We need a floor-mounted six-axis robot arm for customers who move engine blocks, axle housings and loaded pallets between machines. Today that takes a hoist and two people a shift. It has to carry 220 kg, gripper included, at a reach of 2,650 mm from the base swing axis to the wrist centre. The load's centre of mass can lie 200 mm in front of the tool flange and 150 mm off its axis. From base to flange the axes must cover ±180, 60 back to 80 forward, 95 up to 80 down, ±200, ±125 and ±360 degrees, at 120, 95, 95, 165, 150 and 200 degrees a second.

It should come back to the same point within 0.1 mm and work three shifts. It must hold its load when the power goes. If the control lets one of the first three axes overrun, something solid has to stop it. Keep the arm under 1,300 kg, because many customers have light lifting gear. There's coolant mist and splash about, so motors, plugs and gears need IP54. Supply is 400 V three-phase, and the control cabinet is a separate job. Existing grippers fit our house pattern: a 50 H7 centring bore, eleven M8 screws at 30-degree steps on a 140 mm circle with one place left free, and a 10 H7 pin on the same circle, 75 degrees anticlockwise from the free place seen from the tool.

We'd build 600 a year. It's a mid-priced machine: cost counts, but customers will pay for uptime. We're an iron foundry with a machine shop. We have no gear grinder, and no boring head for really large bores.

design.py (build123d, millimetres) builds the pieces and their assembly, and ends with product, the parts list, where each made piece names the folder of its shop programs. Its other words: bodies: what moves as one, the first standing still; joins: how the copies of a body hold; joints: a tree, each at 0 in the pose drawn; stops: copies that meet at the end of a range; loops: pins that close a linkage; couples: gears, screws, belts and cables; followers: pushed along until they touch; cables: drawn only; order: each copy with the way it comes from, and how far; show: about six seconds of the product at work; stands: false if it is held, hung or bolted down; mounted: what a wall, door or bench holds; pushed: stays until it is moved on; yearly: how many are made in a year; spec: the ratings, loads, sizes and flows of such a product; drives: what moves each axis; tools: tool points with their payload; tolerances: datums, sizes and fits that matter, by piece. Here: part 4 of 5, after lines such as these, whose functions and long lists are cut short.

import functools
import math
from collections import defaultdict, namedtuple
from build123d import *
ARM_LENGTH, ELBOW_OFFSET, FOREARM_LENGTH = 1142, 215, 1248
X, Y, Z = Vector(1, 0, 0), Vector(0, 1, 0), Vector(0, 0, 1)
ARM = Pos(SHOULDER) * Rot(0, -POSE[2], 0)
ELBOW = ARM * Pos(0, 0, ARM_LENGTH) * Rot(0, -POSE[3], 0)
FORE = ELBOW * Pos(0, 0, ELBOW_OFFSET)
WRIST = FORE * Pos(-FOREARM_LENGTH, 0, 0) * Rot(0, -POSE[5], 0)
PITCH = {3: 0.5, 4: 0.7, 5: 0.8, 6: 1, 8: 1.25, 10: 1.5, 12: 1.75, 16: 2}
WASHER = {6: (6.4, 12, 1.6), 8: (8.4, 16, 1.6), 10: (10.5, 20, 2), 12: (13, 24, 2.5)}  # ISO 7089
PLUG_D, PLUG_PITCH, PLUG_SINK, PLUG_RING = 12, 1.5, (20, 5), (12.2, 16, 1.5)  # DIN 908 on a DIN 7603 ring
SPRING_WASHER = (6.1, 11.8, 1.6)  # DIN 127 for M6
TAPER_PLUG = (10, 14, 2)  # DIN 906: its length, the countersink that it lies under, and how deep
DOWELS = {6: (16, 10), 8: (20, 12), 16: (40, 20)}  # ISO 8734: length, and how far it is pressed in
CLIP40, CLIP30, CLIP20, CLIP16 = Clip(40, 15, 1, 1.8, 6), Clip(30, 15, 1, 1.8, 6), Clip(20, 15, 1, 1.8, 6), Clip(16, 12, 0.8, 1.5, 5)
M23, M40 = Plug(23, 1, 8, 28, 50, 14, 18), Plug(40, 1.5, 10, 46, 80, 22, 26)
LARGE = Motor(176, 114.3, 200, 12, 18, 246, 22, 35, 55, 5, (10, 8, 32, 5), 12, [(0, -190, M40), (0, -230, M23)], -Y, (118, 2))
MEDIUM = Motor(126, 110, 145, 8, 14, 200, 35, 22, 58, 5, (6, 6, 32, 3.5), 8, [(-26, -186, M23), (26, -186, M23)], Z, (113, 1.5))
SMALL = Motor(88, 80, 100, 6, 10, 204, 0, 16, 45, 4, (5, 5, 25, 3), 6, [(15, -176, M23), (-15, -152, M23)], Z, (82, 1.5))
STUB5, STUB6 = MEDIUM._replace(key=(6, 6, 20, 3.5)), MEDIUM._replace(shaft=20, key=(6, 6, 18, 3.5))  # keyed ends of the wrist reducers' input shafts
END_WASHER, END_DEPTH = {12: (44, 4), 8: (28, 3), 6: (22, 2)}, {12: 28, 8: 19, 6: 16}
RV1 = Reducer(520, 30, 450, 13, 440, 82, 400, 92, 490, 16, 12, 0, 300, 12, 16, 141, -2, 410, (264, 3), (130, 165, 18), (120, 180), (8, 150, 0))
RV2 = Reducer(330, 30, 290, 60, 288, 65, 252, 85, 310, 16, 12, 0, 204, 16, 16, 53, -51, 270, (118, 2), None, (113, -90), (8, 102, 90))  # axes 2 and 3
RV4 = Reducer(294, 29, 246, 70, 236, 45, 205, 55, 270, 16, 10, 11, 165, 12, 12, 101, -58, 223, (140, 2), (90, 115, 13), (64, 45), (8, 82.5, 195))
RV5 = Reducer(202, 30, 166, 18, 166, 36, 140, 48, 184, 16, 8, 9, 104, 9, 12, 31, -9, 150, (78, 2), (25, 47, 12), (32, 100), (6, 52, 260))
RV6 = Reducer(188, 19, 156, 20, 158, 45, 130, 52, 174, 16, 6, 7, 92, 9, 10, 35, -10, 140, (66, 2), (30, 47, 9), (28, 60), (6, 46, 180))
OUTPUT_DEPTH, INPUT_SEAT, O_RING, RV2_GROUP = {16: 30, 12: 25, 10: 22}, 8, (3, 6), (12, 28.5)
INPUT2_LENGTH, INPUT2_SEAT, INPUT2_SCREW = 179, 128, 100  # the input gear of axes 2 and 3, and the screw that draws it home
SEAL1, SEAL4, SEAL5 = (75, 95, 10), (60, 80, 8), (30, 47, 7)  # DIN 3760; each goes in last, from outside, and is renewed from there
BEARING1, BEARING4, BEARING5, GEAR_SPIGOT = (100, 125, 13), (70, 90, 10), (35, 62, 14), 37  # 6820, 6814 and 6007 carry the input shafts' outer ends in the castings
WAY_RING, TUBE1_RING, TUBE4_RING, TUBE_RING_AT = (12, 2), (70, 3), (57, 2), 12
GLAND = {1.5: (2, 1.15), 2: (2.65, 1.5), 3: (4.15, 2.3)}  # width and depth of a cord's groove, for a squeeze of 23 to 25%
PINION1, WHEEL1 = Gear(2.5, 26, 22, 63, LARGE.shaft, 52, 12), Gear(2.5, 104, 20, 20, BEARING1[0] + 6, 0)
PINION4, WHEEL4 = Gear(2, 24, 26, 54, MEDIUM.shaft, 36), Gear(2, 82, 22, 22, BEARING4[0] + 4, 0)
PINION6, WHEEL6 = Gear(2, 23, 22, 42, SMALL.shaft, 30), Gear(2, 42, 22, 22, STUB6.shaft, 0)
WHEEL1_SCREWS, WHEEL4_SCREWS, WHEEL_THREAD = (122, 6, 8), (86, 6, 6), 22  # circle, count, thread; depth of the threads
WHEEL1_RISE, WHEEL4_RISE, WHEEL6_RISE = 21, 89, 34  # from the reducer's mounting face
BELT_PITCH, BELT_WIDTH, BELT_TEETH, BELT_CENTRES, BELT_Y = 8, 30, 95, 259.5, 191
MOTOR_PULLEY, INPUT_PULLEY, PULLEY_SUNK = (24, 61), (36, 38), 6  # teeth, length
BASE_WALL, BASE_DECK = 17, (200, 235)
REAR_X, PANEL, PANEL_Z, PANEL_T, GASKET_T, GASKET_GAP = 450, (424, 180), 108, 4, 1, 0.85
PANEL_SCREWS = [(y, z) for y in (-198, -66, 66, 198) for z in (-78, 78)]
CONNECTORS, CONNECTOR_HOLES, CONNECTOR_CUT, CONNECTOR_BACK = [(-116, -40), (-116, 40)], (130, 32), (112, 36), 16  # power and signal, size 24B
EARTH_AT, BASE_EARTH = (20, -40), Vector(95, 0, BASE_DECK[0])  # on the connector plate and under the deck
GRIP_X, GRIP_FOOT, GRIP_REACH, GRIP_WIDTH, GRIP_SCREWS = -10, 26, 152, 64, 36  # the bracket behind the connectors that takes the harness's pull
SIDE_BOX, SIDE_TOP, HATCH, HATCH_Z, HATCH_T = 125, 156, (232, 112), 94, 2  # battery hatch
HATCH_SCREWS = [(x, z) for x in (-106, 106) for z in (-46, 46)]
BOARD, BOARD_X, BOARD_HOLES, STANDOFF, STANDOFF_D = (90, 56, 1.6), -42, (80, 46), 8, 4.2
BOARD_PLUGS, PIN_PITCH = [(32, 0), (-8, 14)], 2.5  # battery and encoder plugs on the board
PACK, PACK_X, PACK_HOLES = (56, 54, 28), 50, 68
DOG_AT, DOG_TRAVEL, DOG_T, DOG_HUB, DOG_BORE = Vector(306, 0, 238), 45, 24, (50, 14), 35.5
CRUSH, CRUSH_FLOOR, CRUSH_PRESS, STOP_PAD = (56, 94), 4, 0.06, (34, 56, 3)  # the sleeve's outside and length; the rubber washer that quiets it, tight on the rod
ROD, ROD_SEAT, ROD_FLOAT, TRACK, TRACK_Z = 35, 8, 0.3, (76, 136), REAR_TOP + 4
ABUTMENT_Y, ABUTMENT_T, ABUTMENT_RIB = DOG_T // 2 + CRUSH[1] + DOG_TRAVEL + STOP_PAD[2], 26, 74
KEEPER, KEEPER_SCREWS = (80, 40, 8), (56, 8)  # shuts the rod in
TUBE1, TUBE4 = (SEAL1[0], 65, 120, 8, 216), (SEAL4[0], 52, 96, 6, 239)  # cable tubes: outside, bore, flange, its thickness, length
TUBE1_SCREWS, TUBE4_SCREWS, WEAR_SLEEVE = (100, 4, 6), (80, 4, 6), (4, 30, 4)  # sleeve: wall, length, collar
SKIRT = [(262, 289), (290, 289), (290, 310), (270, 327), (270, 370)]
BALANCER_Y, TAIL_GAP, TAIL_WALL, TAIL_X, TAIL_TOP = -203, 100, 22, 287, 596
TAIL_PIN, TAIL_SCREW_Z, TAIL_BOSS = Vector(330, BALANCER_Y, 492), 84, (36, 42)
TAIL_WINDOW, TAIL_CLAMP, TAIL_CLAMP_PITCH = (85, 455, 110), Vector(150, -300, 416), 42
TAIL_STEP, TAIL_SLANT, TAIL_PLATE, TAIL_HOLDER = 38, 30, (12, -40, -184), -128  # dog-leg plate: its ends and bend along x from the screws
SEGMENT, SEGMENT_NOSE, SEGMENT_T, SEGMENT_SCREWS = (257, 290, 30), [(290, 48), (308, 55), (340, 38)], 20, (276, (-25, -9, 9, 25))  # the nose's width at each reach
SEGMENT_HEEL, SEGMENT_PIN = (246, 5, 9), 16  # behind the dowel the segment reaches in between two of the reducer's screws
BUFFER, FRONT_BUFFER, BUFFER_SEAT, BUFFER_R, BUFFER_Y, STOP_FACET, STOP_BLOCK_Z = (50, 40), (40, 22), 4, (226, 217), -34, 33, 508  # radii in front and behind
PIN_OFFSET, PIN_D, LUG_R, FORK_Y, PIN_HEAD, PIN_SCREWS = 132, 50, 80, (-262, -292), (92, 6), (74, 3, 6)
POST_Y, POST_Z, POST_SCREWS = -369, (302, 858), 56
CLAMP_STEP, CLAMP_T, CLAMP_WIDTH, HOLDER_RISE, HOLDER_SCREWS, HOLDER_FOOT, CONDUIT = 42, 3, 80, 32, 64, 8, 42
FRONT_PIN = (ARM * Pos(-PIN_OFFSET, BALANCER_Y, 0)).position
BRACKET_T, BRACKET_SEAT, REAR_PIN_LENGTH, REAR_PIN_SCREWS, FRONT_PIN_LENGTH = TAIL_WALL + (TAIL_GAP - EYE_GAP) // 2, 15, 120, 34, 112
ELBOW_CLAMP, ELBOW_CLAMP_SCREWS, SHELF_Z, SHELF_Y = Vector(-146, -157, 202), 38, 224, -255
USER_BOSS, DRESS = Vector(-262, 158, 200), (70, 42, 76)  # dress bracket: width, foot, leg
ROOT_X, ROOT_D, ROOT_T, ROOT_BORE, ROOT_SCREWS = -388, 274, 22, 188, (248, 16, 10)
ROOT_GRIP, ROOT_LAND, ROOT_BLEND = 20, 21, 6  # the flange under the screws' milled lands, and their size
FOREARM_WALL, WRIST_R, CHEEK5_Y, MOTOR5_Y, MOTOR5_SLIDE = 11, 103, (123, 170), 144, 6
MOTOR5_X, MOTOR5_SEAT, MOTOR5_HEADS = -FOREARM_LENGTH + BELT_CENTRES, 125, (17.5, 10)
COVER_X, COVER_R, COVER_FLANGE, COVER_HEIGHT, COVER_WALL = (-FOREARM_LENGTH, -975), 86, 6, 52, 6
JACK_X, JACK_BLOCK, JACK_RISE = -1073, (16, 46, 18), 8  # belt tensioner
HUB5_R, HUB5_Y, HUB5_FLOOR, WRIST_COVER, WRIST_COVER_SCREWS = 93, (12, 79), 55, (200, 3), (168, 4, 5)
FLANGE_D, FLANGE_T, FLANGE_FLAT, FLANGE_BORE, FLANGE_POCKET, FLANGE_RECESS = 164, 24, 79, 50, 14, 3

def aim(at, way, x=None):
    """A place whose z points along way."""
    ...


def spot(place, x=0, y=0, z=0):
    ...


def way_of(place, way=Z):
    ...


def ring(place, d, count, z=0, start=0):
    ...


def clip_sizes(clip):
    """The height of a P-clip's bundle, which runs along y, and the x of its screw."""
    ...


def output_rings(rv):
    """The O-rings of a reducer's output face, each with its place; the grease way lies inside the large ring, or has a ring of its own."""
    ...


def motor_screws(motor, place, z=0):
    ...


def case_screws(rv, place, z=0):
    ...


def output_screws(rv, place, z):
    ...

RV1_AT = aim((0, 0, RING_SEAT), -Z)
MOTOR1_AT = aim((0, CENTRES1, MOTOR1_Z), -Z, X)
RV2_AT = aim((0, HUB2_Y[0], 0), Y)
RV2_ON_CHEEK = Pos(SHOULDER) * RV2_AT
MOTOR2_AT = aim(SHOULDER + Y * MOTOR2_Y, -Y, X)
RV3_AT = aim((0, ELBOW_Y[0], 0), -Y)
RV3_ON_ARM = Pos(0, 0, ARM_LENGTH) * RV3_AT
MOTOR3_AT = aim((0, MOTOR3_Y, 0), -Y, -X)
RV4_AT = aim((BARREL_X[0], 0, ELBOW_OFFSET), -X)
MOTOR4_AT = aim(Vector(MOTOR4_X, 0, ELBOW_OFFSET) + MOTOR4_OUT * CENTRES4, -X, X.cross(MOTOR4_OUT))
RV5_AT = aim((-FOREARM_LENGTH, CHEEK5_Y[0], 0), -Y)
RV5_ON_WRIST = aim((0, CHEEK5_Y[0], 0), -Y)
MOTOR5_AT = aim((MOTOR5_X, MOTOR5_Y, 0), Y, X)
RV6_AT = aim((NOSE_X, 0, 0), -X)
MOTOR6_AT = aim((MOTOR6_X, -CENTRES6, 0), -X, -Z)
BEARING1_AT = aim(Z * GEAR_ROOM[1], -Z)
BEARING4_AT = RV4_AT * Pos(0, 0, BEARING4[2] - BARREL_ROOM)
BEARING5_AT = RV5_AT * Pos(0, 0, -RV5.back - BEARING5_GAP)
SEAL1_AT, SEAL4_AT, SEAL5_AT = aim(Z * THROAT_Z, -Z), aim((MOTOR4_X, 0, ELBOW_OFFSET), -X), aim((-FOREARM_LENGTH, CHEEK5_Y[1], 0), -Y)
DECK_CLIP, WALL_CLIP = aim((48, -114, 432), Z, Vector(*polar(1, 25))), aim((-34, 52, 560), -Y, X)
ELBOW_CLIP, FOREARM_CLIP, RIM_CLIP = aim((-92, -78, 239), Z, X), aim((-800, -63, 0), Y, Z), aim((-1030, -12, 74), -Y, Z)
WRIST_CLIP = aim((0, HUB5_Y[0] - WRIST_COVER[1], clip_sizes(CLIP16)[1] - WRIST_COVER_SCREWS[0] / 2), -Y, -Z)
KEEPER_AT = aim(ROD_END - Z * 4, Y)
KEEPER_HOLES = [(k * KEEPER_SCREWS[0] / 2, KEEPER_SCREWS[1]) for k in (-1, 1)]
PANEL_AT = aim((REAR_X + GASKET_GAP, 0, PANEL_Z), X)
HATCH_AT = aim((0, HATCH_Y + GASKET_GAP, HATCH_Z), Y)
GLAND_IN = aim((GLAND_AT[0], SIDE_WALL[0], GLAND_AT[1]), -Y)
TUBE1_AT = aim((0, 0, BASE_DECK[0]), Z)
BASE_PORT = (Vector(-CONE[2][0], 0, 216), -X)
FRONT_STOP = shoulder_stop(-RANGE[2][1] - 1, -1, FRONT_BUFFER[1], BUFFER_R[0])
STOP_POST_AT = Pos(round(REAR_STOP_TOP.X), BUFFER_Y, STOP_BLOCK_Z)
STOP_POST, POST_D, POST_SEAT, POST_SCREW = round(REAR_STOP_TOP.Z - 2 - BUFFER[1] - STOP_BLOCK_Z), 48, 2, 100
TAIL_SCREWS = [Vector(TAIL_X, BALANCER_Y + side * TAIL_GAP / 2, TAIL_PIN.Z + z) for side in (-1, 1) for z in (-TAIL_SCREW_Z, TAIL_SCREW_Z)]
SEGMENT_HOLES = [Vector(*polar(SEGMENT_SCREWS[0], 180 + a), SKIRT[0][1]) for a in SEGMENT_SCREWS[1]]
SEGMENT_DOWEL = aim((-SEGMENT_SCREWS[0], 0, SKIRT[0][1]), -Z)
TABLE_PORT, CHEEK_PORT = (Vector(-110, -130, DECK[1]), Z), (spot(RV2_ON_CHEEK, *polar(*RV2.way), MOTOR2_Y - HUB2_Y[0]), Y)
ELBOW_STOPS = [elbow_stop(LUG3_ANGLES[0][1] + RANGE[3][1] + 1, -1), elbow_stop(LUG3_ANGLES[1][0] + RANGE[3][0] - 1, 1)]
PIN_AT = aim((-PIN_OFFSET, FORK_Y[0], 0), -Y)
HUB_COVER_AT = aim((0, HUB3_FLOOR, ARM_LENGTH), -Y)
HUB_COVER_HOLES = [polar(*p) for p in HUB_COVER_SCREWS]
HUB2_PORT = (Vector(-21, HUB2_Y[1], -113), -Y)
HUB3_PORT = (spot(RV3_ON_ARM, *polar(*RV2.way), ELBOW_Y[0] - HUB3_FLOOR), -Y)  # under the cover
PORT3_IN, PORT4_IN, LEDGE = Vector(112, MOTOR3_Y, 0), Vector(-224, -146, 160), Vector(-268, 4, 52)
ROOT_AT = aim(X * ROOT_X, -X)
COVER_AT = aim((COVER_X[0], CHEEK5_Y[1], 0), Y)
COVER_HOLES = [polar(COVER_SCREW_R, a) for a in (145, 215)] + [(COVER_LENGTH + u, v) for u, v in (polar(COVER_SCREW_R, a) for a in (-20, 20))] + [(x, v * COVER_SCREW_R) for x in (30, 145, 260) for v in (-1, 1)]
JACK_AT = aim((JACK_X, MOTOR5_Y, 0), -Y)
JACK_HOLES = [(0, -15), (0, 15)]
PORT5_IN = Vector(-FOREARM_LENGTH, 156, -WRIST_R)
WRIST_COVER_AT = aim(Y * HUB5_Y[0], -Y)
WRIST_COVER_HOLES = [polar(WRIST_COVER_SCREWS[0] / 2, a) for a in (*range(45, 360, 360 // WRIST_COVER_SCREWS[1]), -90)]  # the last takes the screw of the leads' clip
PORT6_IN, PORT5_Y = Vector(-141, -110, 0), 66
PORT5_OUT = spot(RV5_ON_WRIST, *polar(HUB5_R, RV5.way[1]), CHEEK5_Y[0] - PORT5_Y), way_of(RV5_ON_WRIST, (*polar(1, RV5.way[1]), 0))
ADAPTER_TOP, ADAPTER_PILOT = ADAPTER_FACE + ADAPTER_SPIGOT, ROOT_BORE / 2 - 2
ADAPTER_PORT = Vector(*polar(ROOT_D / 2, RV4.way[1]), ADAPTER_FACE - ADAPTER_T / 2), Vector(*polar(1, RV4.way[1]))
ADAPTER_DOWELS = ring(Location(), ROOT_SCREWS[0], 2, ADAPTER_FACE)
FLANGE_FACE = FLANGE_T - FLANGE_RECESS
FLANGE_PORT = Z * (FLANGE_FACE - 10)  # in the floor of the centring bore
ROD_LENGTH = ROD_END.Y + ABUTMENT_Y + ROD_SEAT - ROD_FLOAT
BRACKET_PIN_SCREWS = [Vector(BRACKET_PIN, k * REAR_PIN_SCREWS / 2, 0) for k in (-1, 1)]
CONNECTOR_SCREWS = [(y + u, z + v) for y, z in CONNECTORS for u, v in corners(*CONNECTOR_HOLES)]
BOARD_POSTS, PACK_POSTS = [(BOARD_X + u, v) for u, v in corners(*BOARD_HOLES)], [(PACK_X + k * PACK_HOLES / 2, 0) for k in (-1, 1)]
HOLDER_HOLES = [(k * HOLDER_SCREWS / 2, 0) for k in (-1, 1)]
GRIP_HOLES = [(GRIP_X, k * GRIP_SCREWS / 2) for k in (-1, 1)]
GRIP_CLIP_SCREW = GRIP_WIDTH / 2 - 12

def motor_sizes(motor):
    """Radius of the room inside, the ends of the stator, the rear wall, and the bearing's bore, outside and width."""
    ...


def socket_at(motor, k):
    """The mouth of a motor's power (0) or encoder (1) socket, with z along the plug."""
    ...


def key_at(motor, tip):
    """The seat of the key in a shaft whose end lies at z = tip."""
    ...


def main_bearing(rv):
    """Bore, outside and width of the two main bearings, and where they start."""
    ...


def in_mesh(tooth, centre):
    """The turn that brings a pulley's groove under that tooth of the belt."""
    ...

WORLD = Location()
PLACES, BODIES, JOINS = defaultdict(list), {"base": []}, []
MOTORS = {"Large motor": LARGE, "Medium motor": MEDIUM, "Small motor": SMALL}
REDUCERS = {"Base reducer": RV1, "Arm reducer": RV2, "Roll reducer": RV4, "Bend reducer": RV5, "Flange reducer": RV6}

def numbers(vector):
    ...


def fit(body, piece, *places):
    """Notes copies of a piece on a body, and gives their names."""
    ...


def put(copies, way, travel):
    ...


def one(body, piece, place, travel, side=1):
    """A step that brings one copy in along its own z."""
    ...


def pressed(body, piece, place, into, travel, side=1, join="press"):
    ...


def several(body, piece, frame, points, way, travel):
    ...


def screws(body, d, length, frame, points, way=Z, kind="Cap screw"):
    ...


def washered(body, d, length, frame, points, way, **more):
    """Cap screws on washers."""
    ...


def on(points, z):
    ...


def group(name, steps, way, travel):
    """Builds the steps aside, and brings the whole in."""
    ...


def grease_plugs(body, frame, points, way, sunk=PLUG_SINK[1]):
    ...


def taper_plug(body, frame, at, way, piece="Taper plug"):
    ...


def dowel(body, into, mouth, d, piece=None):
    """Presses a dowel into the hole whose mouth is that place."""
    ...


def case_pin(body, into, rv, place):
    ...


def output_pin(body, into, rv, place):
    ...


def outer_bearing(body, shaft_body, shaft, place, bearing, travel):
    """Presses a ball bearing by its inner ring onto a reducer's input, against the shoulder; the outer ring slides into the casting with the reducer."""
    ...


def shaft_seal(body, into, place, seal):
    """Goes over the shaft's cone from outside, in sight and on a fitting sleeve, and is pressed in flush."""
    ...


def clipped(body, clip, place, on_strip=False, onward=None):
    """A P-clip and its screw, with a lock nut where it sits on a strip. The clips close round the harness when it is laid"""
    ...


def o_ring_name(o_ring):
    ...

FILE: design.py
def face_ring(body, o_ring, face, travel=10):
    """Lays an O-ring on the floor of its groove."""
    cord = o_ring[1]
    return one(body, o_ring_name(o_ring), face * Pos(0, 0, cord / 2 - GLAND[cord][1]), travel)


def output_seals(body, rv, place):
    return [face_ring(body, o_ring, place * at) for o_ring, at in output_rings(rv)]


def sealed_tube(body, piece, place, o_ring, tube, travel):
    """A cable tube gets its O-ring on the bench, and goes in from its flange's side."""
    return group(piece.lower(), [{"put": fit(body, piece, place)}, one(body, o_ring_name(o_ring), place * Pos(0, 0, TUBE_RING_AT), tube[4])], -way_of(place), travel)


def key_name(motor):
    return "Key {}x{}x{}".format(*motor.key[:3])


def keyed(body, motor, shaft, tip, hub, seat, length):
    """Steps that lay the key in a shaft's end, slide a hub over it, and draw that home with an end screw."""
    d, top = motor.end, seat + length
    steps = [one(body, key_name(motor), shaft * key_at(motor, tip), 12), one(body, hub, shaft * Pos(0, 0, seat), tip + 5)]
    if hub == "Arm reducer input":
        return steps + [screws(body, d, INPUT2_SCREW, shaft, [Z * top]) | {"travel": INPUT2_LENGTH}]
    screw, kind = (16, "Button screw") if motor is STUB6 else (END_SCREW[d], "Cap screw")
    return steps + [one(body, f"End washer {d}", shaft * Pos(0, 0, top), 20), screws(body, d, screw, shaft, [Z * (top + END_WASHER[d][1])], kind=kind)]


def servo(name, axis, body, place, shaft, hub, length):
    """The steps that dress a motor on the bench."""
    motor, rotor = MOTORS[name], f"rotor {axis}"
    _, _, wall, (_, _, width) = motor_sizes(motor)
    unit = [copy for part in ("case", "stator", "brake", "encoder") for copy in fit(body, f"{name} {part}", place)]
    unit += fit(body, f"{name} bearing", place * Pos(0, 0, -4 - width), place * Pos(0, 0, wall - width)) + fit(rotor, f"{name} rotor", shaft)
    SERVOS[axis] = (name, body, place, unit[1], unit[-1])
    seal = [face_ring(body, motor.o_ring, place, 70)] if axis != 5 else []  # motor 5 runs dry, on its belt
    plugs = ("Large power plug" if motor is LARGE else "Power plug", "Encoder plug")
    return [{"put": unit}, *seal, *keyed(rotor, motor, shaft, motor.reach, hub, motor.collar, length), *[one(body, plug, place * socket_at(motor, k), 60) for k, plug in enumerate(plugs)]]


def motor_bolts(body, motor, place, length, **more):
    return washered(body, motor.screw, length, place, motor_screws(motor, Location(), -motor.flange), -Z, **more)


def reducer(name, place, case, carrier, gear=None, input_at=None, carrier_at=None):
    """The copies of a reducer, each part on the body that carries it. The arm reducers' input gears come loose, and go on the motors."""
    rv = REDUCERS[name]
    copies = (fit(case, f"{name} case", place) + fit(carrier, f"{name} carrier", carrier_at or place) + fit(case, f"{name} main bearing", *[place * Pos(0, 0, z) for z in main_bearing(rv)[1]])
              + fit(case, f"{name} seal", place * Pos(0, 0, rv.front - 8)) + fit(case, f"{name} O-ring", place * Pos(0, 0, -O_RING[1])))
    if gear:
        copies += fit(gear, f"{name} input", input_at) + fit(carrier, f"{name} input bearing", place * Pos(0, 0, INPUT_SEAT))
    if rv is RV6:
        copies += fit(case, f"{name} input bearing", place * Pos(0, 0, -rv.back - rv.bearing[2]))
    return copies


def case_bolts(body, rv, place, length):
    return screws(body, rv.screw, length, place, case_screws(rv, Location(), rv.thick - rv.sunk))


def output_bolts(body, rv, place, grip, length):
    return screws(body, rv.out_screw, length, place, output_screws(rv, Location(), rv.face + grip))


def meshed(motor_at, reducer_at, rise, wheel):
    """The places of a motor's shaft and of its wheel, a tooth of the pinion in a gap of the wheel."""
    seat, axis = spot(reducer_at, z=-rise), way_of(motor_at)
    across = seat - motor_at.position
    across = (across - axis * across.dot(axis)).normalized()
    return aim(motor_at.position, axis, across), aim(seat, -axis, -across) * Rot(0, 0, 180 / wheel.teeth)


def wheel_steps(body, name, place, wheel, bolts):
    circle, count, d = bolts
    return [one(body, name, place, GEAR_SPIGOT + 5), screws(body, d, 30, place, ring(Location(), circle, count, wheel.length - d - 1))]


def covered(body, gasket, cover, place, holes, thick, length, steps=None, travel=70):
    """Gasket, cover and M6 screws on a machined face; steps dress the cover on the bench first."""
    lid = [one(body, cover, place, 60)]
    return [one(body, gasket, place * Pos(0, 0, -GASKET_GAP), 60), group(cover.lower(), lid + steps, way_of(place), travel) if steps else lid[0], screws(body, 6, length, place, on(holes, thick))]


def buffer(body, place, piece="Buffer"):
    return [one(body, piece, place, 20), screws(body, 8, 16, place, [Z * BUFFER_SEAT], kind="Button screw") | {"travel": 55}]


def holder(body, plate, plate_at, holder_at, bolts, from_holder=True):
    """A conduit holder on its plate, then the plate on its casting."""
    heads, nuts = (on(HOLDER_HOLES, HOLDER_FOOT), Z), (on(HOLDER_HOLES, -CLAMP_T), -Z)
    if not from_holder:
        heads, nuts = nuts, heads
    steps = [one(body, plate, plate_at, 30), one(body, "Conduit holder", holder_at, 30), screws(body, 5, 20, holder_at, *heads), several(body, "Lock nut M5", holder_at, *nuts, 12)]
    return [group(steps[0]["put"][0].lower().replace("-", " "), steps, way_of(plate_at), 60), screws(body, 6, 16, plate_at, on(bolts, CLAMP_T))]


GROUPS, SERVOS, END_SCREW = [], {}, {12: 25, 8: 20, 6: 16}
SHAFT1, WHEEL1_AT = meshed(MOTOR1_AT, RV1_AT, WHEEL1_RISE, WHEEL1)
SHAFT4, WHEEL4_AT = (ELBOW * p for p in meshed(MOTOR4_AT, RV4_AT, WHEEL4_RISE, WHEEL4))
SHAFT6, WHEEL6_AT = (WRIST * p for p in meshed(MOTOR6_AT, RV6_AT, WHEEL6_RISE, WHEEL6))
RV2_IN, RV3_IN, RV4_IN, RV5_IN, RV6_IN = ARM * RV2_AT, ELBOW * RV3_AT, ELBOW * RV4_AT, FORE * RV5_AT, WRIST * RV6_AT
MOTOR3_IN, MOTOR4_IN, MOTOR5_IN, MOTOR6_IN = ELBOW * MOTOR3_AT, ELBOW * MOTOR4_AT, FORE * MOTOR5_AT, WRIST * MOTOR6_AT
ADAPTER_AT, FLANGE_AT = RV4_IN * Pos(0, 0, RV4.face), RV6_IN * Pos(0, 0, RV6.face)
TUBE4_AT = ADAPTER_AT * aim(Z * ADAPTER_TOP, -Z)
PULLEY5_Y = BELT_Y - INPUT_PULLEY[1] / 2
PULLEY5_AT = FORE * aim((-FOREARM_LENGTH, PULLEY5_Y, 0), Y) * in_mesh(BELT_TEETH - INPUT_PULLEY[0] // 4, 0)
SHAFT5, INPUT5_STUB = MOTOR5_IN * in_mesh(round(BELT_CENTRES / BELT_PITCH) + MOTOR_PULLEY[0] // 4, BELT_CENTRES), INPUT_PULLEY[1] - PULLEY_SUNK
JACK_IN = FORE * JACK_AT
BALANCER = aim(FRONT_PIN, TAIL_PIN - FRONT_PIN, Y.cross(TAIL_PIN - FRONT_PIN).normalized())
BRACKETS = [aim((TAIL_X, BALANCER_Y + side * (TAIL_GAP / 2 + TAIL_WALL), TAIL_PIN.Z), -side * Y) for side in (-1, 1)]
TAIL_PLATE_AT, ELBOW_PLATE_AT, DRESS_AT = aim(TAIL_CLAMP, -Y, -X), ELBOW * aim(ELBOW_CLAMP, -Y, Z), ELBOW * aim(USER_BOSS, Y, -X)
TAIL_HOLDER_AT = aim(TAIL_CLAMP + Vector(TAIL_HOLDER, -TAIL_STEP, 0), Y, Z)
ELBOW_HOLDER_AT = ELBOW * aim((ELBOW_CLAMP.X, SHELF_Y + 22, SHELF_Z), Z)
ARM_PLATES = [ARM * aim((0, POST_Y, z), -Y, X * side) for z, side in zip(POST_Z, (-1, 1))]
ARM_HOLDERS = [at * Pos(0, CLAMP_STEP, CLAMP_T) for at in ARM_PLATES]
WEAR_RINGS = [ARM * aim((56, -386, 22), (-0.24, -0.08, 0.97)), ARM * aim((0, -427, 1155), (0.04, -0.08, 1))]
JACK_TIP = Vector(MOTOR5_X - MEDIUM.frame / 2 - JACK_X, 0, JACK_RISE)
BASE_EARTH_AT, EARTH_LUGS = aim(BASE_EARTH, -Z), [PANEL_AT * aim((*EARTH_AT, -k), -Z, way) for k, way in enumerate((X, Y))]
INSIDE_HATCH = HATCH_AT * aim(Z * (HATCH_T - STANDOFF), -Z)
GRIP_AT = PANEL_AT * aim((GRIP_X, 0, 0), -Z, -X)
DOG_IN, SLEEVE_WAYS = aim(DOG_AT, -Y), (-Y, Y)
BASE_CLIP = GRIP_AT * aim((GRIP_FOOT, GRIP_CLIP_SCREW - clip_sizes(CLIP40)[1], GRIP_REACH), X, Y)

axis_1 = [
    {"put": fit("base", "Base", WORLD)},
    output_pin("base", "Base", RV1, RV1_AT),
    {"put": fit("base", "Cable gland", GLAND_IN), "path": [[0, -40, 0], [0, 0, -100]]},
    *[put(fit("base", "Stop pad", aim(DOG_AT + way * ABUTMENT_Y, -way)), Z, 70) for way in SLEEVE_WAYS],
    group("stop dog", [  # rod and track are greased
        {"put": fit("stop dog", "Stop dog", DOG_IN)},
        *[pressed("stop dog", "Crush sleeve", aim(DOG_AT + way * (DOG_T / 2), way), "Stop dog-1", DOG_HUB[1] + 5) for way in SLEEVE_WAYS]], Z, 90),
    one("base", "Stop rod", aim(DOG_AT - Y * (ABUTMENT_Y + ROD_SEAT), Y), ROD_LENGTH + 10),
    one("base", "Rod keeper", KEEPER_AT, 20),
    screws("base", 8, 20, KEEPER_AT, on(KEEPER_HOLES, KEEPER[2])),
    group("turntable", [
        {"put": fit("turntable", "Turntable", WORLD)},
        case_pin("turntable", "Turntable", RV1, RV1_AT),
        output_pin("turntable", "Turntable", RV2, RV2_ON_CHEEK),
        dowel("turntable", "Turntable", SEGMENT_DOWEL, SEGMENT_PIN),
        group("reducer 1", [{"put": reducer("Base reducer", RV1_AT, "turntable", "base", "gear 1", WHEEL1_AT)}, *wheel_steps("gear 1", "Wheel 1", WHEEL1_AT, WHEEL1, WHEEL1_SCREWS),
                            outer_bearing("turntable", "gear 1", "Base reducer", BEARING1_AT, BEARING1, 20)], -Z, 110),
        case_bolts("turntable", RV1, RV1_AT, 50),
        *output_seals("base", RV1, RV1_AT),
        one("turntable", "Stop segment", Pos(0, 0, SKIRT[0][1] - SEGMENT_T), 80, -1),
        screws("turntable", 10, 35, WORLD, [p - Z * SEGMENT_T for p in SEGMENT_HOLES], -Z)], Z, 80),
    output_bolts("base", RV1, RV1_AT, BASE_DECK[1] - BASE_DECK[0], 60),
    sealed_tube("base", "Cable tube 1", TUBE1_AT, TUBE1_RING, TUBE1, 420),
    screws("base", 6, 20, TUBE1_AT, ring(WORLD, *TUBE1_SCREWS[:2], -TUBE1[3], 45), -Z) | {"travel": 220},
    one("base", "Ring terminal", BASE_EARTH_AT, 220),
    one("base", "Spring washer", BASE_EARTH_AT * Pos(0, 0, 1), 220),
    screws("base", 6, 16, BASE_EARTH_AT, [Z * (1 + SPRING_WASHER[2])], kind="Earth screw") | {"travel": 220},
    {"put": shaft_seal("turntable", "Turntable", SEAL1_AT, SEAL1)["put"], "path": [[0, 0, 20], [-25, -150, 0], [0, 0, 250]]},
    {"put": pressed("base", "Wear sleeve 1", TUBE1_AT * Pos(0, 0, TUBE1[4]), "Cable tube 1-1", 40, join="snap")["put"], "path": [[0, 0, 40], [-35, -160, 0], [0, 0, 250]]},
    group("motor 1", servo("Large motor", 1, "turntable", MOTOR1_AT, SHAFT1, "Pinion 1", PINION1.length - PINION1.sunk), Z, 300),
    *motor_bolts("turntable", LARGE, MOTOR1_AT, 35),
    *[step for place in (DECK_CLIP, WALL_CLIP) for step in clipped("turntable", CLIP30, place, onward=Z * 400)],
    one("turntable", "Stop post", STOP_POST_AT, 30),
    one("turntable", "Buffer", STOP_POST_AT * Pos(0, 0, STOP_POST), 20),
    screws("turntable", 8, POST_SCREW, STOP_POST_AT, [Z * (STOP_POST + BUFFER_SEAT)]) | {"travel": POST_SCREW + BUFFER[1]},
    *buffer("turntable", FRONT_STOP, "Front buffer"),
]
axis_2 = [
    group("lower arm", [
        {"put": fit("lower arm", "Lower arm", ARM)},
        case_pin("lower arm", "Lower arm", RV2, RV2_IN),
        output_pin("lower arm", "Lower arm", RV2, ARM * RV3_ON_ARM),
        put(reducer("Arm reducer", RV2_IN, "lower arm", "turntable", carrier_at=RV2_ON_CHEEK), Y, 140),
        case_bolts("lower arm", RV2, RV2_IN, 50),
        *output_seals("turntable", RV2, RV2_ON_CHEEK),
        *[step for at in ELBOW_STOPS for step in buffer("lower arm", ARM * at)]], -Y, 130),
    output_bolts("turntable", RV2, RV2_ON_CHEEK, 22, 45),
    group("motor 2", servo("Large motor", 2, "turntable", MOTOR2_AT, MOTOR2_AT, "Arm reducer input", INPUT2_SEAT), Y, 430),
    *motor_bolts("turntable", LARGE, MOTOR2_AT, 35),
]
axes_3_4 = [
    group("elbow", [
        {"put": fit("elbow", "Elbow housing", ELBOW)},
        case_pin("elbow", "Elbow housing", RV2, RV3_IN),
        case_pin("elbow", "Elbow housing", RV4, RV4_IN),
        put(reducer("Arm reducer", RV3_IN, "elbow", "lower arm", carrier_at=ARM * RV3_ON_ARM), -Y, 160),
        case_bolts("elbow", RV2, RV3_IN, 50),
        *output_seals("lower arm", RV2, ARM * RV3_ON_ARM),
        group("motor 3", servo("Large motor", 3, "elbow", MOTOR3_IN, MOTOR3_IN, "Arm reducer input", INPUT2_SEAT), Y, 400),
        *motor_bolts("elbow", LARGE, MOTOR3_IN, 35),
        group("reducer 4", [{"put": reducer("Roll reducer", RV4_IN, "elbow", "forearm", "gear 4", WHEEL4_AT)}, *wheel_steps("gear 4", "Wheel 4", WHEEL4_AT, WHEEL4, WHEEL4_SCREWS),
                            outer_bearing("elbow", "gear 4", "Roll reducer", ELBOW * BEARING4_AT, BEARING4, 20)], way_of(RV4_IN), 135),
        case_bolts("elbow", RV4, RV4_IN, 35),
        *output_seals("forearm", RV4, RV4_IN),
        group("adapter", [
            one("forearm", "Forearm adapter", ADAPTER_AT, 20),
            output_pin("forearm", "Forearm adapter", RV4, RV4_IN),
            *[dowel("forearm", "Forearm adapter", ADAPTER_AT * Pos(at), 8, piece) for at, piece in zip(ADAPTER_DOWELS, (None, "Diamond pin"))]], way_of(RV4_IN), 20),
        output_bolts("forearm", RV4, RV4_IN, ADAPTER_TOP, 50),
        sealed_tube("forearm", "Cable tube 4", TUBE4_AT, TUBE4_RING, TUBE4, 250),
        screws("forearm", 6, 16, TUBE4_AT, ring(WORLD, *TUBE4_SCREWS[:2], -TUBE4[3], 45), -Z),
        shaft_seal("elbow", "Elbow housing", ELBOW * SEAL4_AT, SEAL4),
        pressed("forearm", "Wear sleeve 4", TUBE4_AT * Pos(0, 0, TUBE4[4]), "Cable tube 4-1", 40, join="snap"),
        group("motor 4", servo("Medium motor", 4, "elbow", MOTOR4_IN, SHAFT4, "Pinion 4", PINION4.length), -way_of(MOTOR4_IN), 420),
        *motor_bolts("elbow", MEDIUM, MOTOR4_IN, 30)], Y, 100),
    output_bolts("lower arm", RV2, ARM * RV3_ON_ARM, 23, 45),
    *grease_plugs("lower arm", ARM, [HUB3_PORT[0]], -Y),
    one("lower arm", "Hub cover", ARM * HUB_COVER_AT, 100),
    screws("lower arm", 10, 20, ARM * HUB_COVER_AT, on(HUB_COVER_HOLES, HATCH_T), kind="Countersunk screw"),
]
axes_5_6 = [
    group("forearm", [
        {"put": fit("forearm", "Forearm", FORE)},
        case_pin("forearm", "Forearm", RV5, RV5_IN),
        group("reducer 5", [{"put": reducer("Bend reducer", RV5_IN, "forearm", "wrist", "pulley 5", PULLEY5_AT, WRIST * RV5_ON_WRIST)},
                            outer_bearing("forearm", "pulley 5", "Bend reducer", FORE * BEARING5_AT, BEARING5, 65)], -Y, 100),
        case_bolts("forearm", RV5, RV5_IN, 35),
        shaft_seal("forearm", "Forearm", FORE * SEAL5_AT, SEAL5) | {"travel": 45},
        *output_seals("wrist", RV5, WRIST * RV5_ON_WRIST),
        group("wrist", [
            {"put": fit("wrist", "Wrist body", WRIST)},
            output_pin("wrist", "Wrist body", RV5, WRIST * RV5_ON_WRIST),
            case_pin("wrist", "Wrist body", RV6, RV6_IN),
            group("reducer 6", [{"put": reducer("Flange reducer", RV6_IN, "wrist", "flange", "gear 6", WHEEL6_AT)}, *keyed("gear 6", STUB6, WHEEL6_AT, WHEEL6.length - 1, "Wheel 6", 0, WHEEL6.length)], way_of(RV6_IN), 70),
            case_bolts("wrist", RV6, RV6_IN, 20),
            *output_seals("flange", RV6, RV6_IN),
            group("tool flange", [one("flange", "Tool flange", FLANGE_AT, 20), output_pin("flange", "Tool flange", RV6, RV6_IN)], way_of(RV6_IN), 20),
            output_bolts("flange", RV6, RV6_IN, FLANGE_FACE - FLANGE_POCKET, 25)], -Y, 250),
        output_bolts("wrist", RV5, WRIST * RV5_ON_WRIST, 20, 40),
        one("wrist", "Wrist cover", WRIST * WRIST_COVER_AT, 20),
        screws("wrist", 5, 12, WRIST * WRIST_COVER_AT, on(WRIST_COVER_HOLES[:-1], WRIST_COVER[1]), kind="Button screw"),
        group("motor 6", servo("Small motor", 6, "wrist", MOTOR6_IN, SHAFT6, "Pinion 6", PINION6.length), -way_of(MOTOR6_IN), 70),
        *motor_bolts("wrist", SMALL, MOTOR6_IN, 20, travel=SMALL.body + 20),
        group("tensioner", [
            one("forearm", "Tension block", JACK_IN, 30),
            screws("forearm", 6, 35, JACK_IN, [JACK_TIP - X * 35], -X, "Hexagon screw"),
            several("forearm", "Nut M6", JACK_IN, [Vector(JACK_BLOCK[0] / 2, 0, JACK_RISE)], X, 20)], -Y, 200),
        screws("forearm", 6, 30, JACK_IN, on(JACK_HOLES, JACK_BLOCK[2])),
        group("motor 5", servo("Medium motor", 5, "forearm", MOTOR5_IN, SHAFT5, "Motor pulley", MOTOR_PULLEY[1] - PULLEY_SUNK), -Y, 360),
        *washered("forearm", 8, 45, MOTOR5_IN, motor_screws(MEDIUM, WORLD, CHEEK5_Y[1] - MOTOR5_Y - MOTOR5_HEADS[1]), Z),
        *[several("forearm", piece, MOTOR5_IN, motor_screws(MEDIUM, WORLD, -MEDIUM.flange - rise), -Z, 260) for piece, rise in (("Washer M8", 0), ("Lock nut M8", WASHER[8][2]))],
        *keyed("pulley 5", STUB5, PULLEY5_AT, INPUT5_STUB - 1, "Input pulley", 0, INPUT5_STUB),
        # The belt is hooked over the motor's pulley and slid on together with the input pulley; the jack screw then tightens it
        {"put": fit("forearm", "Belt", FORE * aim((-FOREARM_LENGTH, BELT_Y, 0), Y)), "in_place": "wound"},
        *covered("forearm", "Belt gasket", "Belt cover", FORE * COVER_AT * Pos(0, 0, GASKET_GAP), COVER_HOLES, COVER_FLANGE, 20)], way_of(RV4_IN), 40),
    *[{"put": fit("forearm", piece, FORE * ROOT_AT * Pos(p + Z * rise)), "path": [numbers(way_of(RV4_IN) * 60), numbers(way_of(FORE * ROOT_AT, (p.X, p.Y, 0)))]}
      for piece, rise in (("Washer M10", 0), ("Cap screw M10x45, thread lock", WASHER[10][2])) for p in ring(WORLD, *ROOT_SCREWS[:2], ROOT_GRIP, 180 / ROOT_SCREWS[1])],
]
balancer = [
    group("balancer", [
        {"put": fit("balancer tube", "Balancer tube", BALANCER) + fit("balancer rod", "Balancer rod", BALANCER) + fit("balancer rod", "Balancer boot", BALANCER)
         + fit("balancer rod", "Boot band", BALANCER) + fit("balancer tube", "Balancer bearing", aim(FRONT_PIN, Y)) + fit("balancer rod", "Balancer bearing", aim(TAIL_PIN, Y))},
        one("turntable", "Rear pin", aim(TAIL_PIN - Y * (REAR_PIN_LENGTH / 2), Y, Z), 100),
        *[step for at in BRACKETS for step in (one("turntable", "Balancer bracket", at, 45, -1), screws("turntable", 6, 16, at, [p + Z * 7 for p in BRACKET_PIN_SCREWS], -Z))]], way_of(BALANCER), 800),
    screws("turntable", 16, 40, WORLD, [p + X * BRACKET_SEAT for p in TAIL_SCREWS], X),
    one("lower arm", "Front pin", ARM * PIN_AT, 160),
    screws("lower arm", 6, 20, ARM * PIN_AT, ring(WORLD, *PIN_SCREWS[:2], PIN_HEAD[1], 90), kind="Countersunk screw"),
]
dress = [
    *clipped("elbow", CLIP30, ELBOW * ELBOW_CLIP),
    *clipped("forearm", CLIP20, FORE * FOREARM_CLIP),
    *clipped("forearm", CLIP16, FORE * RIM_CLIP),
    *clipped("wrist", CLIP16, WRIST * WRIST_CLIP),
    *holder("turntable", "Tail clamp plate", TAIL_PLATE_AT, TAIL_HOLDER_AT, [(0, k * TAIL_CLAMP_PITCH / 2) for k in (-1, 1)], False),
    *[step for plate, at in zip(ARM_PLATES, ARM_HOLDERS) for step in holder("lower arm", "Arm clamp plate", plate, at, [(k * POST_SCREWS / 2, 0) for k in (-1, 1)])],
    *holder("elbow", "Elbow bracket", ELBOW_PLATE_AT, ELBOW_HOLDER_AT, [(0, k * ELBOW_CLAMP_SCREWS / 2) for k in (-1, 1)]),
    one("elbow", "Dress bracket", DRESS_AT, 40),
    screws("elbow", 6, 16, DRESS_AT, [Vector(0, k * ELBOW_CLAMP_SCREWS / 2, CLAMP_T) for k in (-1, 1)]),
    *[one("lower arm", "Wear ring", at, 40) for at in WEAR_RINGS],
    *covered("base", "Connector gasket", "Connector plate", PANEL_AT, PANEL_SCREWS, PANEL_T, 12, [
        *[one("base", piece, PANEL_AT * Pos(*at, PANEL_T), 30) for piece, at in zip(("Power connector", "Signal connector"), CONNECTORS)],
        screws("base", 4, 10, PANEL_AT, on(CONNECTOR_SCREWS, PANEL_T + 5)),
        screws("base", 6, 16, PANEL_AT, on([EARTH_AT], PANEL_T), kind="Earth screw"),
        *[one("base", "Ring terminal", at, 20) for at in EARTH_LUGS],
        one("base", "Spring washer", EARTH_LUGS[1] * Pos(0, 0, 1), 20),
        one("base", "Nut M6", EARTH_LUGS[1] * Pos(0, 0, 1 + SPRING_WASHER[2]), 20),
        one("base", "Harness bracket", GRIP_AT, 20),
        screws("base", 6, 16, PANEL_AT, on(GRIP_HOLES, PANEL_T)),
        several("base", "Lock nut M6", PANEL_AT, on(GRIP_HOLES, -CLAMP_T), -Z, 20),
        *clipped("base", CLIP40, BASE_CLIP, True)], GRIP_REACH + 40),
    *covered("base", "Hatch gasket", "Battery hatch", HATCH_AT, HATCH_SCREWS, HATCH_T, 12, [
        *[pressed("base", "Standoff", HATCH_AT * aim((*p, HATCH_T), -Z), "Battery hatch-1", 12) for p in BOARD_POSTS + PACK_POSTS],
        one("base", "Battery board", INSIDE_HATCH * Pos(BOARD_X, 0, 0), 20),
        one("base", "Battery pack", INSIDE_HATCH * Pos(PACK_X, 0, 0), 20),
        screws("base", 3, 5, INSIDE_HATCH, on(BOARD_POSTS, BOARD[2]) + on(PACK_POSTS, 2))]),
    # Each gear case has its inlet on one side of the reducer and its outlet on the other, so that new grease drives out the old.
    taper_plug("base", WORLD, *BASE_PORT),
    *grease_plugs("turntable", WORLD, [TABLE_PORT[0]], Z),
    *grease_plugs("turntable", WORLD, [CHEEK_PORT[0]], Y),
    *grease_plugs("lower arm", ARM, [HUB2_PORT[0]], -Y, 3),
    *grease_plugs("elbow", ELBOW, [PORT3_IN], Y),
    *grease_plugs("elbow", ELBOW, [PORT4_IN], -Y),
    taper_plug("forearm", ADAPTER_AT, *ADAPTER_PORT),
    *grease_plugs("forearm", FORE, [PORT5_IN], -Z),
    taper_plug("wrist", WRIST, *PORT5_OUT),
    *grease_plugs("wrist", WRIST, [PORT6_IN], -Y, 3),
    taper_plug("flange", FLANGE_AT, FLANGE_PORT, Z, "Flange plug"),
]


# ================================================================ harness
def via(body, frame, at, way):
    return body, spot(frame, *at), way_of(frame, Vector(way).normalized())


def through_holder(body, place, side=1):
    return [via(body, place, (0, side * y, HOLDER_RISE), Y * side) for y in (-18, 18)]


def through_clip(body, place, clip, side=1):
    return [via(body, place, (0, side * y, clip_sizes(clip)[0]), Y * side) for y in (-clip.band / 2, clip.band / 2)]


def strand(route, u, v):
    """One lead of a bundle: it keeps its place (u, v) in the bundle's section all along the route."""
    across, points = way_of(aim(route[0][1], route[0][2]), X), []
    for (body, at, way), (_, _, before) in zip(route, route[:1] + route):
        across = (across - (before + way) * (across.dot(way) / (1 + before.dot(way)))).normalized()
        across = (across - way * across.dot(way)).normalized()
        points.append((body, at + across * u + across.cross(way) * v, way))
    return points


def cable(d, route, finish="black rubber"):
    return {"d": d, "finish": finish, "through": [[body, numbers(at), numbers(way)] for body, at, way in route]}


# The leads are clipped on both sides of axes 1, 4 and 5, so that each twist lies between two clips and none reaches a plug.
BASE_LOOP = [via("base", WORLD, at, way) for at, way in (((126, -142, 69), (-0.8, -0.6, -0.5)), ((-80, -133, 35), (-0.5, 0.8, 0.1)), ((-64, 3, 65), (0.5, 0.4, 0.4)))]  # lets the connector plate come off
RISER = [*through_clip("base", BASE_CLIP, CLIP40), *BASE_LOOP, via("base", WORLD, (0, 0, 190), Z), via("turntable", WORLD, (0, 0, 408), Z)]
DECK_RUN = [via("turntable", DECK_CLIP, (0, -CLIP30.band, clip_sizes(CLIP30)[0]), -Y), via("turntable", WORLD, (94, -211, 427), (0.6, -1, -0.1))]
WINDOW_RUN = [via("turntable", WORLD, (99, -265, 421), (-0.4, -1, 0))]
CONDUIT_RUN = [*through_holder("turntable", TAIL_HOLDER_AT, -1), via("turntable", WORLD, (-112, -333, 402), (-1, -0.3, 0.15)), via("lower arm", WEAR_RINGS[0], (0, 0, 0), Z),
               *through_holder("lower arm", ARM_HOLDERS[0], -1), via("lower arm", ARM, (0, -416, 600), Z), *through_holder("lower arm", ARM_HOLDERS[1]),
               via("lower arm", WEAR_RINGS[1], (0, 0, 0), Z), via("elbow", ELBOW, (-34, -382, 222), (-0.72, 0.42, 0.55)), *through_holder("elbow", ELBOW_HOLDER_AT)]
TRUNK = [via("turntable", DECK_CLIP, (4, 68, 30), -Y), *through_clip("turntable", DECK_CLIP, CLIP30, -1), *DECK_RUN[1:], *WINDOW_RUN, *CONDUIT_RUN, *through_clip("elbow", ELBOW * ELBOW_CLIP, CLIP30)]
SHOULDER_RUN = through_clip("turntable", WALL_CLIP, CLIP30)
FOREARM_RUN = [via("elbow", ELBOW, (-150, 0, ELBOW_OFFSET), -X), via("forearm", FORE, (-410, 0, 0), -X), via("forearm", FORE, (-600, 0, 0), -X), *through_clip("forearm", FORE * FOREARM_CLIP, CLIP20, -1)]
WRIST_RUN = [via("forearm", FORE, (-924, -20, 67), (-1, 0, 0.2)), *through_clip("forearm", FORE * RIM_CLIP, CLIP16),  # then a bow between motor 6 and the cover, with the slack for axis 5
             via("wrist", WRIST, (52, -7, 42), (-0.7, 0, -1)), via("wrist", WRIST, (49, -5, -34), (-0.2, 0.1, -0.8)), *through_clip("wrist", WRIST * WRIST_CLIP, CLIP16, -1)]
LEADS = {1: (15, 7), 2: (15, 7), 3: (15, 7), 4: (10, 7), 5: (10, 7), 6: (10, 7)}  # diameters of each motor's power and encoder lead
BUNDLES = [  # each run, and the places in it of the power and the encoder lead of the motors that it serves
    (RISER, {1: [(12.5, -0.4), (1.3, 0.6)], 2: [(1.5, -10.4), (12.2, -11.1)], 3: [(2.3, 12.3), (12.8, 10.4)], 4: [(-14.8, 2.6), (-6.2, -2.6)], 5: [(-10, 11.2), (-5.2, 4.2)], 6: [(-13.2, -7.1), (-8.6, -14.1)]}),
    (SHOULDER_RUN, {1: [(-6.1, 4.4), (-3.7, -10.9)], 2: [(6.1, -4.4), (6, 9.7)]}),
    (TRUNK, {3: [(6.4, 4.1), (-1.1, 11.5)], 4: [(-6.6, -7.6), (-3.2, -0.4)], 5: [(-7.6, 6.5), (-11.5, -0.8)], 6: [(2.8, -9.6), (10, -5.9)]}),
    (FOREARM_RUN, {5: [(-2.9, 4.1), (-5.4, -3.7)], 6: [(2.9, -4.1), (5.4, 3.7)]}),
    (WRIST_RUN, {6: [(-0.9, 3.1), (1.2, -4.5)]})]

BRANCHES = {  # from the last bundle to the plug, for each motor's power and encoder lead, as points and ways on the motor's link
    1: ([((101, 84, 654), (0.9, 0.8, 0.2)), ((269, 276, 624), (-0.3, 0.7, -0.1)), ((149, 323, 609), (-0.9, -0.5, -0.1))], [((85, 77, 675), (0.5, 0.4, 0.2)), ((176, 205, 675), (0.1, 0.6, -0.1)), ((142, 264, 655), (-1, 0, -0.3))]),
    2: ([((-74, 68, 672), (-0.7, 0.5, 0)), ((-153, 87, 532), (0, 0.2, -1)), ((-147, 162, 466), (0, 1, 0))], [((-60, 70, 648), (-0.7, 0.7, -0.2)), ((-110, 187, 570), (0, 1, -0.5)), ((-134, 248, 536), (-0.3, 1, 0.1))]),
    3: ([((-102, 107, 262), (0, 0.6, -0.1)), ((-105, 180, 188), (-0.1, 0.1, -1))], [((-118, 120, 252), (0, 0.8, -0.1)), ((-116, 186, 163), (0.2, 0.3, -1))]),
    4: ([((-92, 46, 260), (0.1, 0.9, 0))], [((-86, 45, 275), (0.5, 1, 0.1))]),
    5: ([((-864, 13, -63), (0.2, 0.6, -0.2)), ((-851, 117, -10), (-0.8, 0.2, 1))], [((-848, 27, 26), (-0.1, 0.7, 0.3)), ((-891, 83, 31), (-0.5, 0.1, -0.4))]),
    6: ([((-39, -20, -73), (-0.7, -1, 0)), ((-40, -62, -69), (0.6, -0.9, 0.1))], [((-36, -13, -66), (-0.5, -0.9, 0.1)), ((-36, -38, -63), (0.6, -1, 0.1))])}


def motor_lead(axis, k):
    name, body, place, _, _ = SERVOS[axis]
    start = via("base", PANEL_AT, (CONNECTORS[k][0] - 17 * (axis - 3.5), CONNECTORS[k][1], PANEL_T - CONNECTOR_BACK), -Z)
    end = via(body, place * socket_at(MOTORS[name], k), (0, 0, MOTORS[name].sockets[k][2].length), -Z)
    bundled = [point for route, places in BUNDLES if axis in places for point in strand(route, *places[axis][k])]
    frame = {"elbow": ELBOW, "forearm": FORE, "wrist": WRIST}.get(body, WORLD)
    return cable(LEADS[axis][k], [start, *bundled, *[via(body, frame, *point) for point in BRANCHES[axis][k]], end])


BOARD_AT, LUG_MOUTH = INSIDE_HATCH * Pos(BOARD_X, 0, BOARD[2]), (24, 0, 2.8)
SERVICE_LOOP = [via("base", WORLD, at, way) for at, way in (((-76, 302, 112), -X), ((-101, 304, 87), -Z), ((-76, 306, 62), X), ((-34, 307, 72), (1, 0, 0.1)))]  # lets the hatch come off
SMALL_LEADS = [
    *[cable(2, [via("base", INSIDE_HATCH, (PACK_X - 10, 8 * side, PACK[2]), Z), via("base", BOARD_AT, (BOARD_PLUGS[0][0], BOARD_PLUGS[0][1] + side * PIN_PITCH / 2, 6), -Z)], finish)
      for side, finish in ((-1, "red plastic"), (1, "black plastic"))],
    cable(5, [via("base", BOARD_AT, (*BOARD_PLUGS[1], 6), Z), *SERVICE_LOOP,
              via("base", GLAND_IN, (0, 0, -8), Z), via("base", GLAND_IN, (0, 0, 22), Z), via("base", WORLD, (60, 160, 80), (0.8, -0.6, 0)), via("base", WORLD, (330, -10, 162), (1, -0.5, 0)),
              via("base", PANEL_AT, (CONNECTORS[1][0] + 51, CONNECTORS[1][1] - 10, PANEL_T - CONNECTOR_BACK), Z)], "grey plastic"),
    cable(4, [via("base", PANEL_AT, (CONNECTORS[0][0] + 52, CONNECTORS[0][1] - 10, PANEL_T - CONNECTOR_BACK), -Z), via("base", PANEL_AT, (EARTH_AT[0], EARTH_AT[1] - 12, -62), X), via("base", PANEL_AT, (EARTH_AT[0] + 54, EARTH_AT[1], -30), Z),
              via("base", EARTH_LUGS[0], LUG_MOUTH, -X)], "green plastic"),
    cable(4, [via("base", BASE_EARTH_AT, LUG_MOUTH, X), via("base", WORLD, (175, 6, 174), (1, 0.1, -0.2)), via("base", WORLD, (400, 20, 150), X), via("base", EARTH_LUGS[1], LUG_MOUTH, -X)], "green plastic"),
]


# ================================================================ what the pieces are
YELLOW, DARK = "#f2ae1c paint", "#3d3e41 paint"
IRON, MILD, TOUGH, CASE_HARD, DC01, NBR = "ductile iron", "mild steel S235", "alloy steel 42CrMo4", "case-hardening steel 16MnCr5", "steel DC01", "rubber NBR"
MADE = {
    (IRON, YELLOW): ["Base", "Turntable", "Lower arm", "Elbow housing", "Forearm", "Wrist body", "Balancer bracket"],
    ("aluminium A356", YELLOW): ["Belt cover"],
    (CASE_HARD, "steel"): ["Pinion 1", "Wheel 1", "Pinion 4", "Wheel 4", "Pinion 6", "Wheel 6"],
    ("steel C45", "steel"): ["Cable tube 1", "Cable tube 4"],
    ("steel C45", YELLOW): ["Forearm adapter"],
    ("steel C45", "blackened steel"): ["Stop post", "Tension block"],
    (TOUGH, "blackened steel"): ["Tool flange", "Front pin", "Rear pin", "Stop rod", "Stop dog"],
    ("acetal (POM)", "white plastic"): ["Wear sleeve 1", "Wear sleeve 4"],
    (TOUGH, YELLOW): ["Stop segment"],
    (MILD, YELLOW): ["Connector plate", "Crush sleeve", "Rod keeper"],
    (DC01, YELLOW): ["Hub cover", "Battery hatch"],
    (DC01, "black paint"): ["Wrist cover", "Arm clamp plate", "Tail clamp plate", "Elbow bracket"],
    (DC01, "zinc steel"): ["Dress bracket", "Harness bracket"],
    (NBR, "black rubber"): ["Connector gasket", "Hatch gasket", "Belt gasket"],
    ("FR4", "green plastic"): ["Battery board"],
}
PIECES = {name: {"folder": name.lower().replace(" ", "_"), "material": material, "finish": finish} for (material, finish), names in MADE.items() for name in names}


def thread(d, start, way, length, male=False, pitch=None):
    return {"male": male, "d": d, "pitch": pitch or PITCH[d], "from": numbers(start), "to": numbers(start + way * length)}


def buy(name, bought, material, finish, grams, threads=(), **more):
    PIECES[name] = {"bought": bought, "material": material, "finish": finish, "grams": grams, **({"threads": list(threads)} if threads else {}), **more}


def end_thread(motor, tip):
    return [thread(motor.end, Z * tip, -Z, END_DEPTH[motor.end])]


# name as sold; grams of case, stator, rotor, brake, encoder and each bearing
MOTOR_DATA = {"Large motor": ("AC servo motor 400 V 7 kW 25 A, 45 N m at 1500 rpm, 3000 rpm at most, peak 115 N m at 65 A, frame 176, with oil seal, 24 V brake of 72 N m and absolute encoder", (8600, 11000, 8500, 3000, 150, 280)),
              "Medium motor": ("AC servo motor 400 V 2.3 kW 7 A, 11 N m, 4500 rpm, frame 126, with oil seal, 24 V brake of 20 N m and absolute encoder", (4200, 4500, 2700, 1100, 110, 80)),
              "Small motor": ("AC servo motor 400 V 1.8 kW 5 A, 5.7 N m, 4500 rpm, frame 88, with oil seal, 24 V brake of 8 N m and absolute encoder", (1650, 2600, 1550, 300, 80, 30))}
for name, (sold, grams) in MOTOR_DATA.items():
    motor = MOTORS[name]
    sockets = [thread(plug.thread, socket_at(motor, k).position, motor.plug_way, plug.engaged, True, plug.pitch) for k, (_, _, plug) in enumerate(motor.sockets)]
    parts = [("case", "aluminium 6063-T6", DARK, sockets), ("stator", "electrical steel M400-50A", "copper", ()), ("rotor", "steel C45", "steel", end_thread(motor, motor.reach)),
             ("brake", "steel C45", "zinc steel", ()), ("encoder", "aluminium 6061-T6", "black plastic", ()), ("bearing", "bearing steel 100Cr6", "steel", ())]
    for (part, material, finish, threads), mass in zip(parts, grams):
        buy(f"{name} {part}", sold, material, finish, mass, threads)

# name as sold; tapped holes of the input gear; grams of case, carrier, input, each main bearing, input bearing, seal and O-ring
REDUCER_DATA = {
    "Base reducer": ("hollow cycloidal reducer, size 500C, 4900 N m, ratio 37.34", [thread(8, p, -Z, WHEEL_THREAD) for p in ring(WORLD, *WHEEL1_SCREWS[:2])], (37000, 68000, 3600, 1900, 940, 70, 12)),
    "Arm reducer": ("cycloidal reducer, size 650, 6500 N m, ratio 186, with taper roller main bearings for 22 kN m and 80 kN", (), (18200, 45000, 2350, 2200, 0, 45, 7)),
    "Roll reducer": ("hollow cycloidal reducer, size 150C, 1470 N m, ratio 41, with taper roller main bearings for 10 kN m", [thread(6, p, -Z, WHEEL_THREAD) for p in ring(WORLD, *WHEEL4_SCREWS[:2])], (14500, 16500, 4400, 1600, 280, 40, 6)),
    "Bend reducer": ("cycloidal reducer, size 125N, 1300 N m, ratio 102", end_thread(STUB5, INPUT5_STUB - 1), (4800, 5400, 560, 360, 80, 25, 4)),
    "Flange reducer": ("cycloidal reducer, size 60N, 600 N m, ratio 66", end_thread(STUB6, WHEEL6.length - 1), (4150, 4850, 560, 400, 50, 25, 4))}
for name, (sold, taps, grams) in REDUCER_DATA.items():
    rv = REDUCERS[name]
    outputs = [thread(rv.out_screw, p, -Z, OUTPUT_DEPTH[rv.out_screw]) for p in output_screws(rv, WORLD, rv.face)]
    parts = [("case", TOUGH, YELLOW, ()), ("carrier", TOUGH, YELLOW, outputs), ("input", CASE_HARD, "steel", taps), ("main bearing", "bearing steel 100Cr6", "steel", ()),
             ("input bearing", "bearing steel 100Cr6", "steel", ()), ("seal", NBR, "black rubber", ()), ("O-ring", NBR, "black rubber", ())]
    for (part, material, finish, threads), mass in zip(parts, grams):
        if f"{name} {part}" in PLACES:
            buy(f"{name} {part}", sold, material, finish, mass, threads)

GAS_SPRING = "nitrogen gas spring 88 x 739, stroke 156, 48 kN at 14.5 MPa rising to 67 kN, with charging valve, boot, and eyes on sealed spherical roller bearings 50 x 90 x 28"
buy("Balancer tube", GAS_SPRING, "steel C45", DARK, 8700)
buy("Balancer rod", GAS_SPRING, TOUGH, "chrome", 4600)
buy("Balancer bearing", GAS_SPRING, "bearing steel 100Cr6", "steel", 900)
buy("Balancer boot", GAS_SPRING, "rubber CR", "black rubber", 280)
buy("Boot band", GAS_SPRING, "stainless steel 304", "steel", 15)
buy("Belt", f"timing belt HTD {BELT_TEETH * BELT_PITCH}-8M-{BELT_WIDTH}", "rubber CR", "black rubber", 130, flexible=True)
buy("Motor pulley", f"timing pulley HTD 8M, {MOTOR_PULLEY[0]} teeth, for 30 mm belt, bore 22 with keyway", "steel C45", "blackened steel", 790)
buy("Input pulley", f"timing pulley HTD 8M, {INPUT_PULLEY[0]} teeth, for 30 mm belt, bore 22 with keyway", "steel C45", "blackened steel", 1680)
for (d, outside, width), mass in zip((SEAL1, SEAL4, SEAL5), (60, 40, 16)):
    buy(f"Shaft seal {d}", f"rotary shaft seal {d} x {outside} x {width}, type A, nbr", "rubber", "black rubber", mass)
for (d, outside, width), code, mass in zip((BEARING1, BEARING4, BEARING5), (6820, 6814, 6007), ((115, 195), (50, 90), (50, 105))):
    for part, share in zip(("inner", "outer"), mass):
        buy(f"Ball bearing {d} {part} ring", f"deep groove ball bearing {code}, {d} x {outside} x {width}", "bearing steel 100Cr6", "steel", share)
for d, (length, _) in DOWELS.items():
    buy(f"Dowel {d}x{length}", f"hardened dowel pin {d} m6 x {length}, steel, ISO 8734", "hardened steel, 60 HRC", "ground steel", round(d * d * length * 0.00617, 1))
buy("Diamond pin", "hardened diamond locating pin 8 m6 x 20, steel", "hardened steel, 60 HRC", "ground steel", 7)
for clip, mass in ((CLIP40, 27), (CLIP30, 21), (CLIP20, 15), (CLIP16, 8)):
    buy(f"P-clip {clip.d}", f"rubber-lined cable clip DIN 3016 with long legs, for {clip.d} mm, band {clip.band} wide, M{clip.screw}", MILD, "blackened steel", mass)
for motor in (LARGE, MEDIUM, SMALL, STUB5, STUB6):
    buy(key_name(motor), "parallel key DIN6885 A {} x {} x {}, steel C45".format(*motor.key[:3]), "steel C45", "steel", round(math.prod(motor.key[:3]) * 0.0074, 1))
for d, mass in ((12, 43), (8, 13), (6, 5.4)):
    buy(f"End washer {d}", f"extra large washer ISO7094 for M{d}, steel", MILD, "zinc steel", mass)
buy("Grease plug", "screw plug DIN908 M12x1.5, steel, hexagon socket 6", MILD, YELLOW, 13.4, [thread(PLUG_D, Vector(), -Z, 12, True, PLUG_PITCH)])
for name, finish in (("Taper plug", YELLOW), ("Flange plug", "blackened steel")):
    buy(name, "taper-thread plug DIN 906 M12 x 1.5, steel, with sealant, hexagon socket 6", MILD, finish, 6.9, [thread(PLUG_D, Vector(), -Z, TAPER_PLUG[0], True, PLUG_PITCH) | {"taper": "1:16"}])
buy("Sealing ring", "flat sealing ring DIN 7603 12 x 16 x 1.5, copper, for M12", "copper", "copper", 1.1)
buy("Spring washer", "spring lock washer M6, DIN 127 B, 6.1 x 11.8 x 1.6", "spring steel", "zinc steel", 0.9)
for o_ring in (*[unit.o_ring for unit in (MOTORS | REDUCERS).values()], WAY_RING, TUBE1_RING, TUBE4_RING):
    PIECES[o_ring_name(o_ring)] = {"bought": "ORING {}x{}".format(*o_ring), "material": NBR}
for name, (d, height), mass in (("Buffer", BUFFER, 105), ("Front buffer", FRONT_BUFFER, 40)):
    buy(name, f"polyurethane stop buffer {d} x {height} with steel foot for M8", "TPU", "#e0a020 plastic", mass)
buy("Stop pad", "flat rubber washer {} x {} x {}, NBR 70 Shore A".format(*STOP_PAD), NBR, "black rubber", 6)
buy("Conduit holder", "conduit holder NW36, polyamide", "PA6", "black plastic", 55)
buy("Wear ring", "conduit wear ring NW36, polyamide", "PA6", "black plastic", 50)
for name, plug, poles, mass in (("Large power plug", M40, "6 poles, 630 V 75 A", 330), ("Power plug", M23, "6 poles, 630 V 30 A", 110), ("Encoder plug", M23, "12 poles, 160 V 7 A", 110)):
    buy(name, f"circular servo plug M{plug.thread}, keyed, {poles}, IP67", "zinc", "black plastic", mass, [thread(plug.thread, Vector(), Z, plug.engaged, False, plug.pitch)])
for name, poles in (("Power connector", "9 poles of 500 V 80 A, 9 of 40 A and 12 of 10 A"), ("Signal connector", "108 poles of 250 V 10 A")):
    buy(name, f"heavy-duty bulkhead connector size 24B, keyed, {poles}, IP65", "aluminium A380", YELLOW, 330)
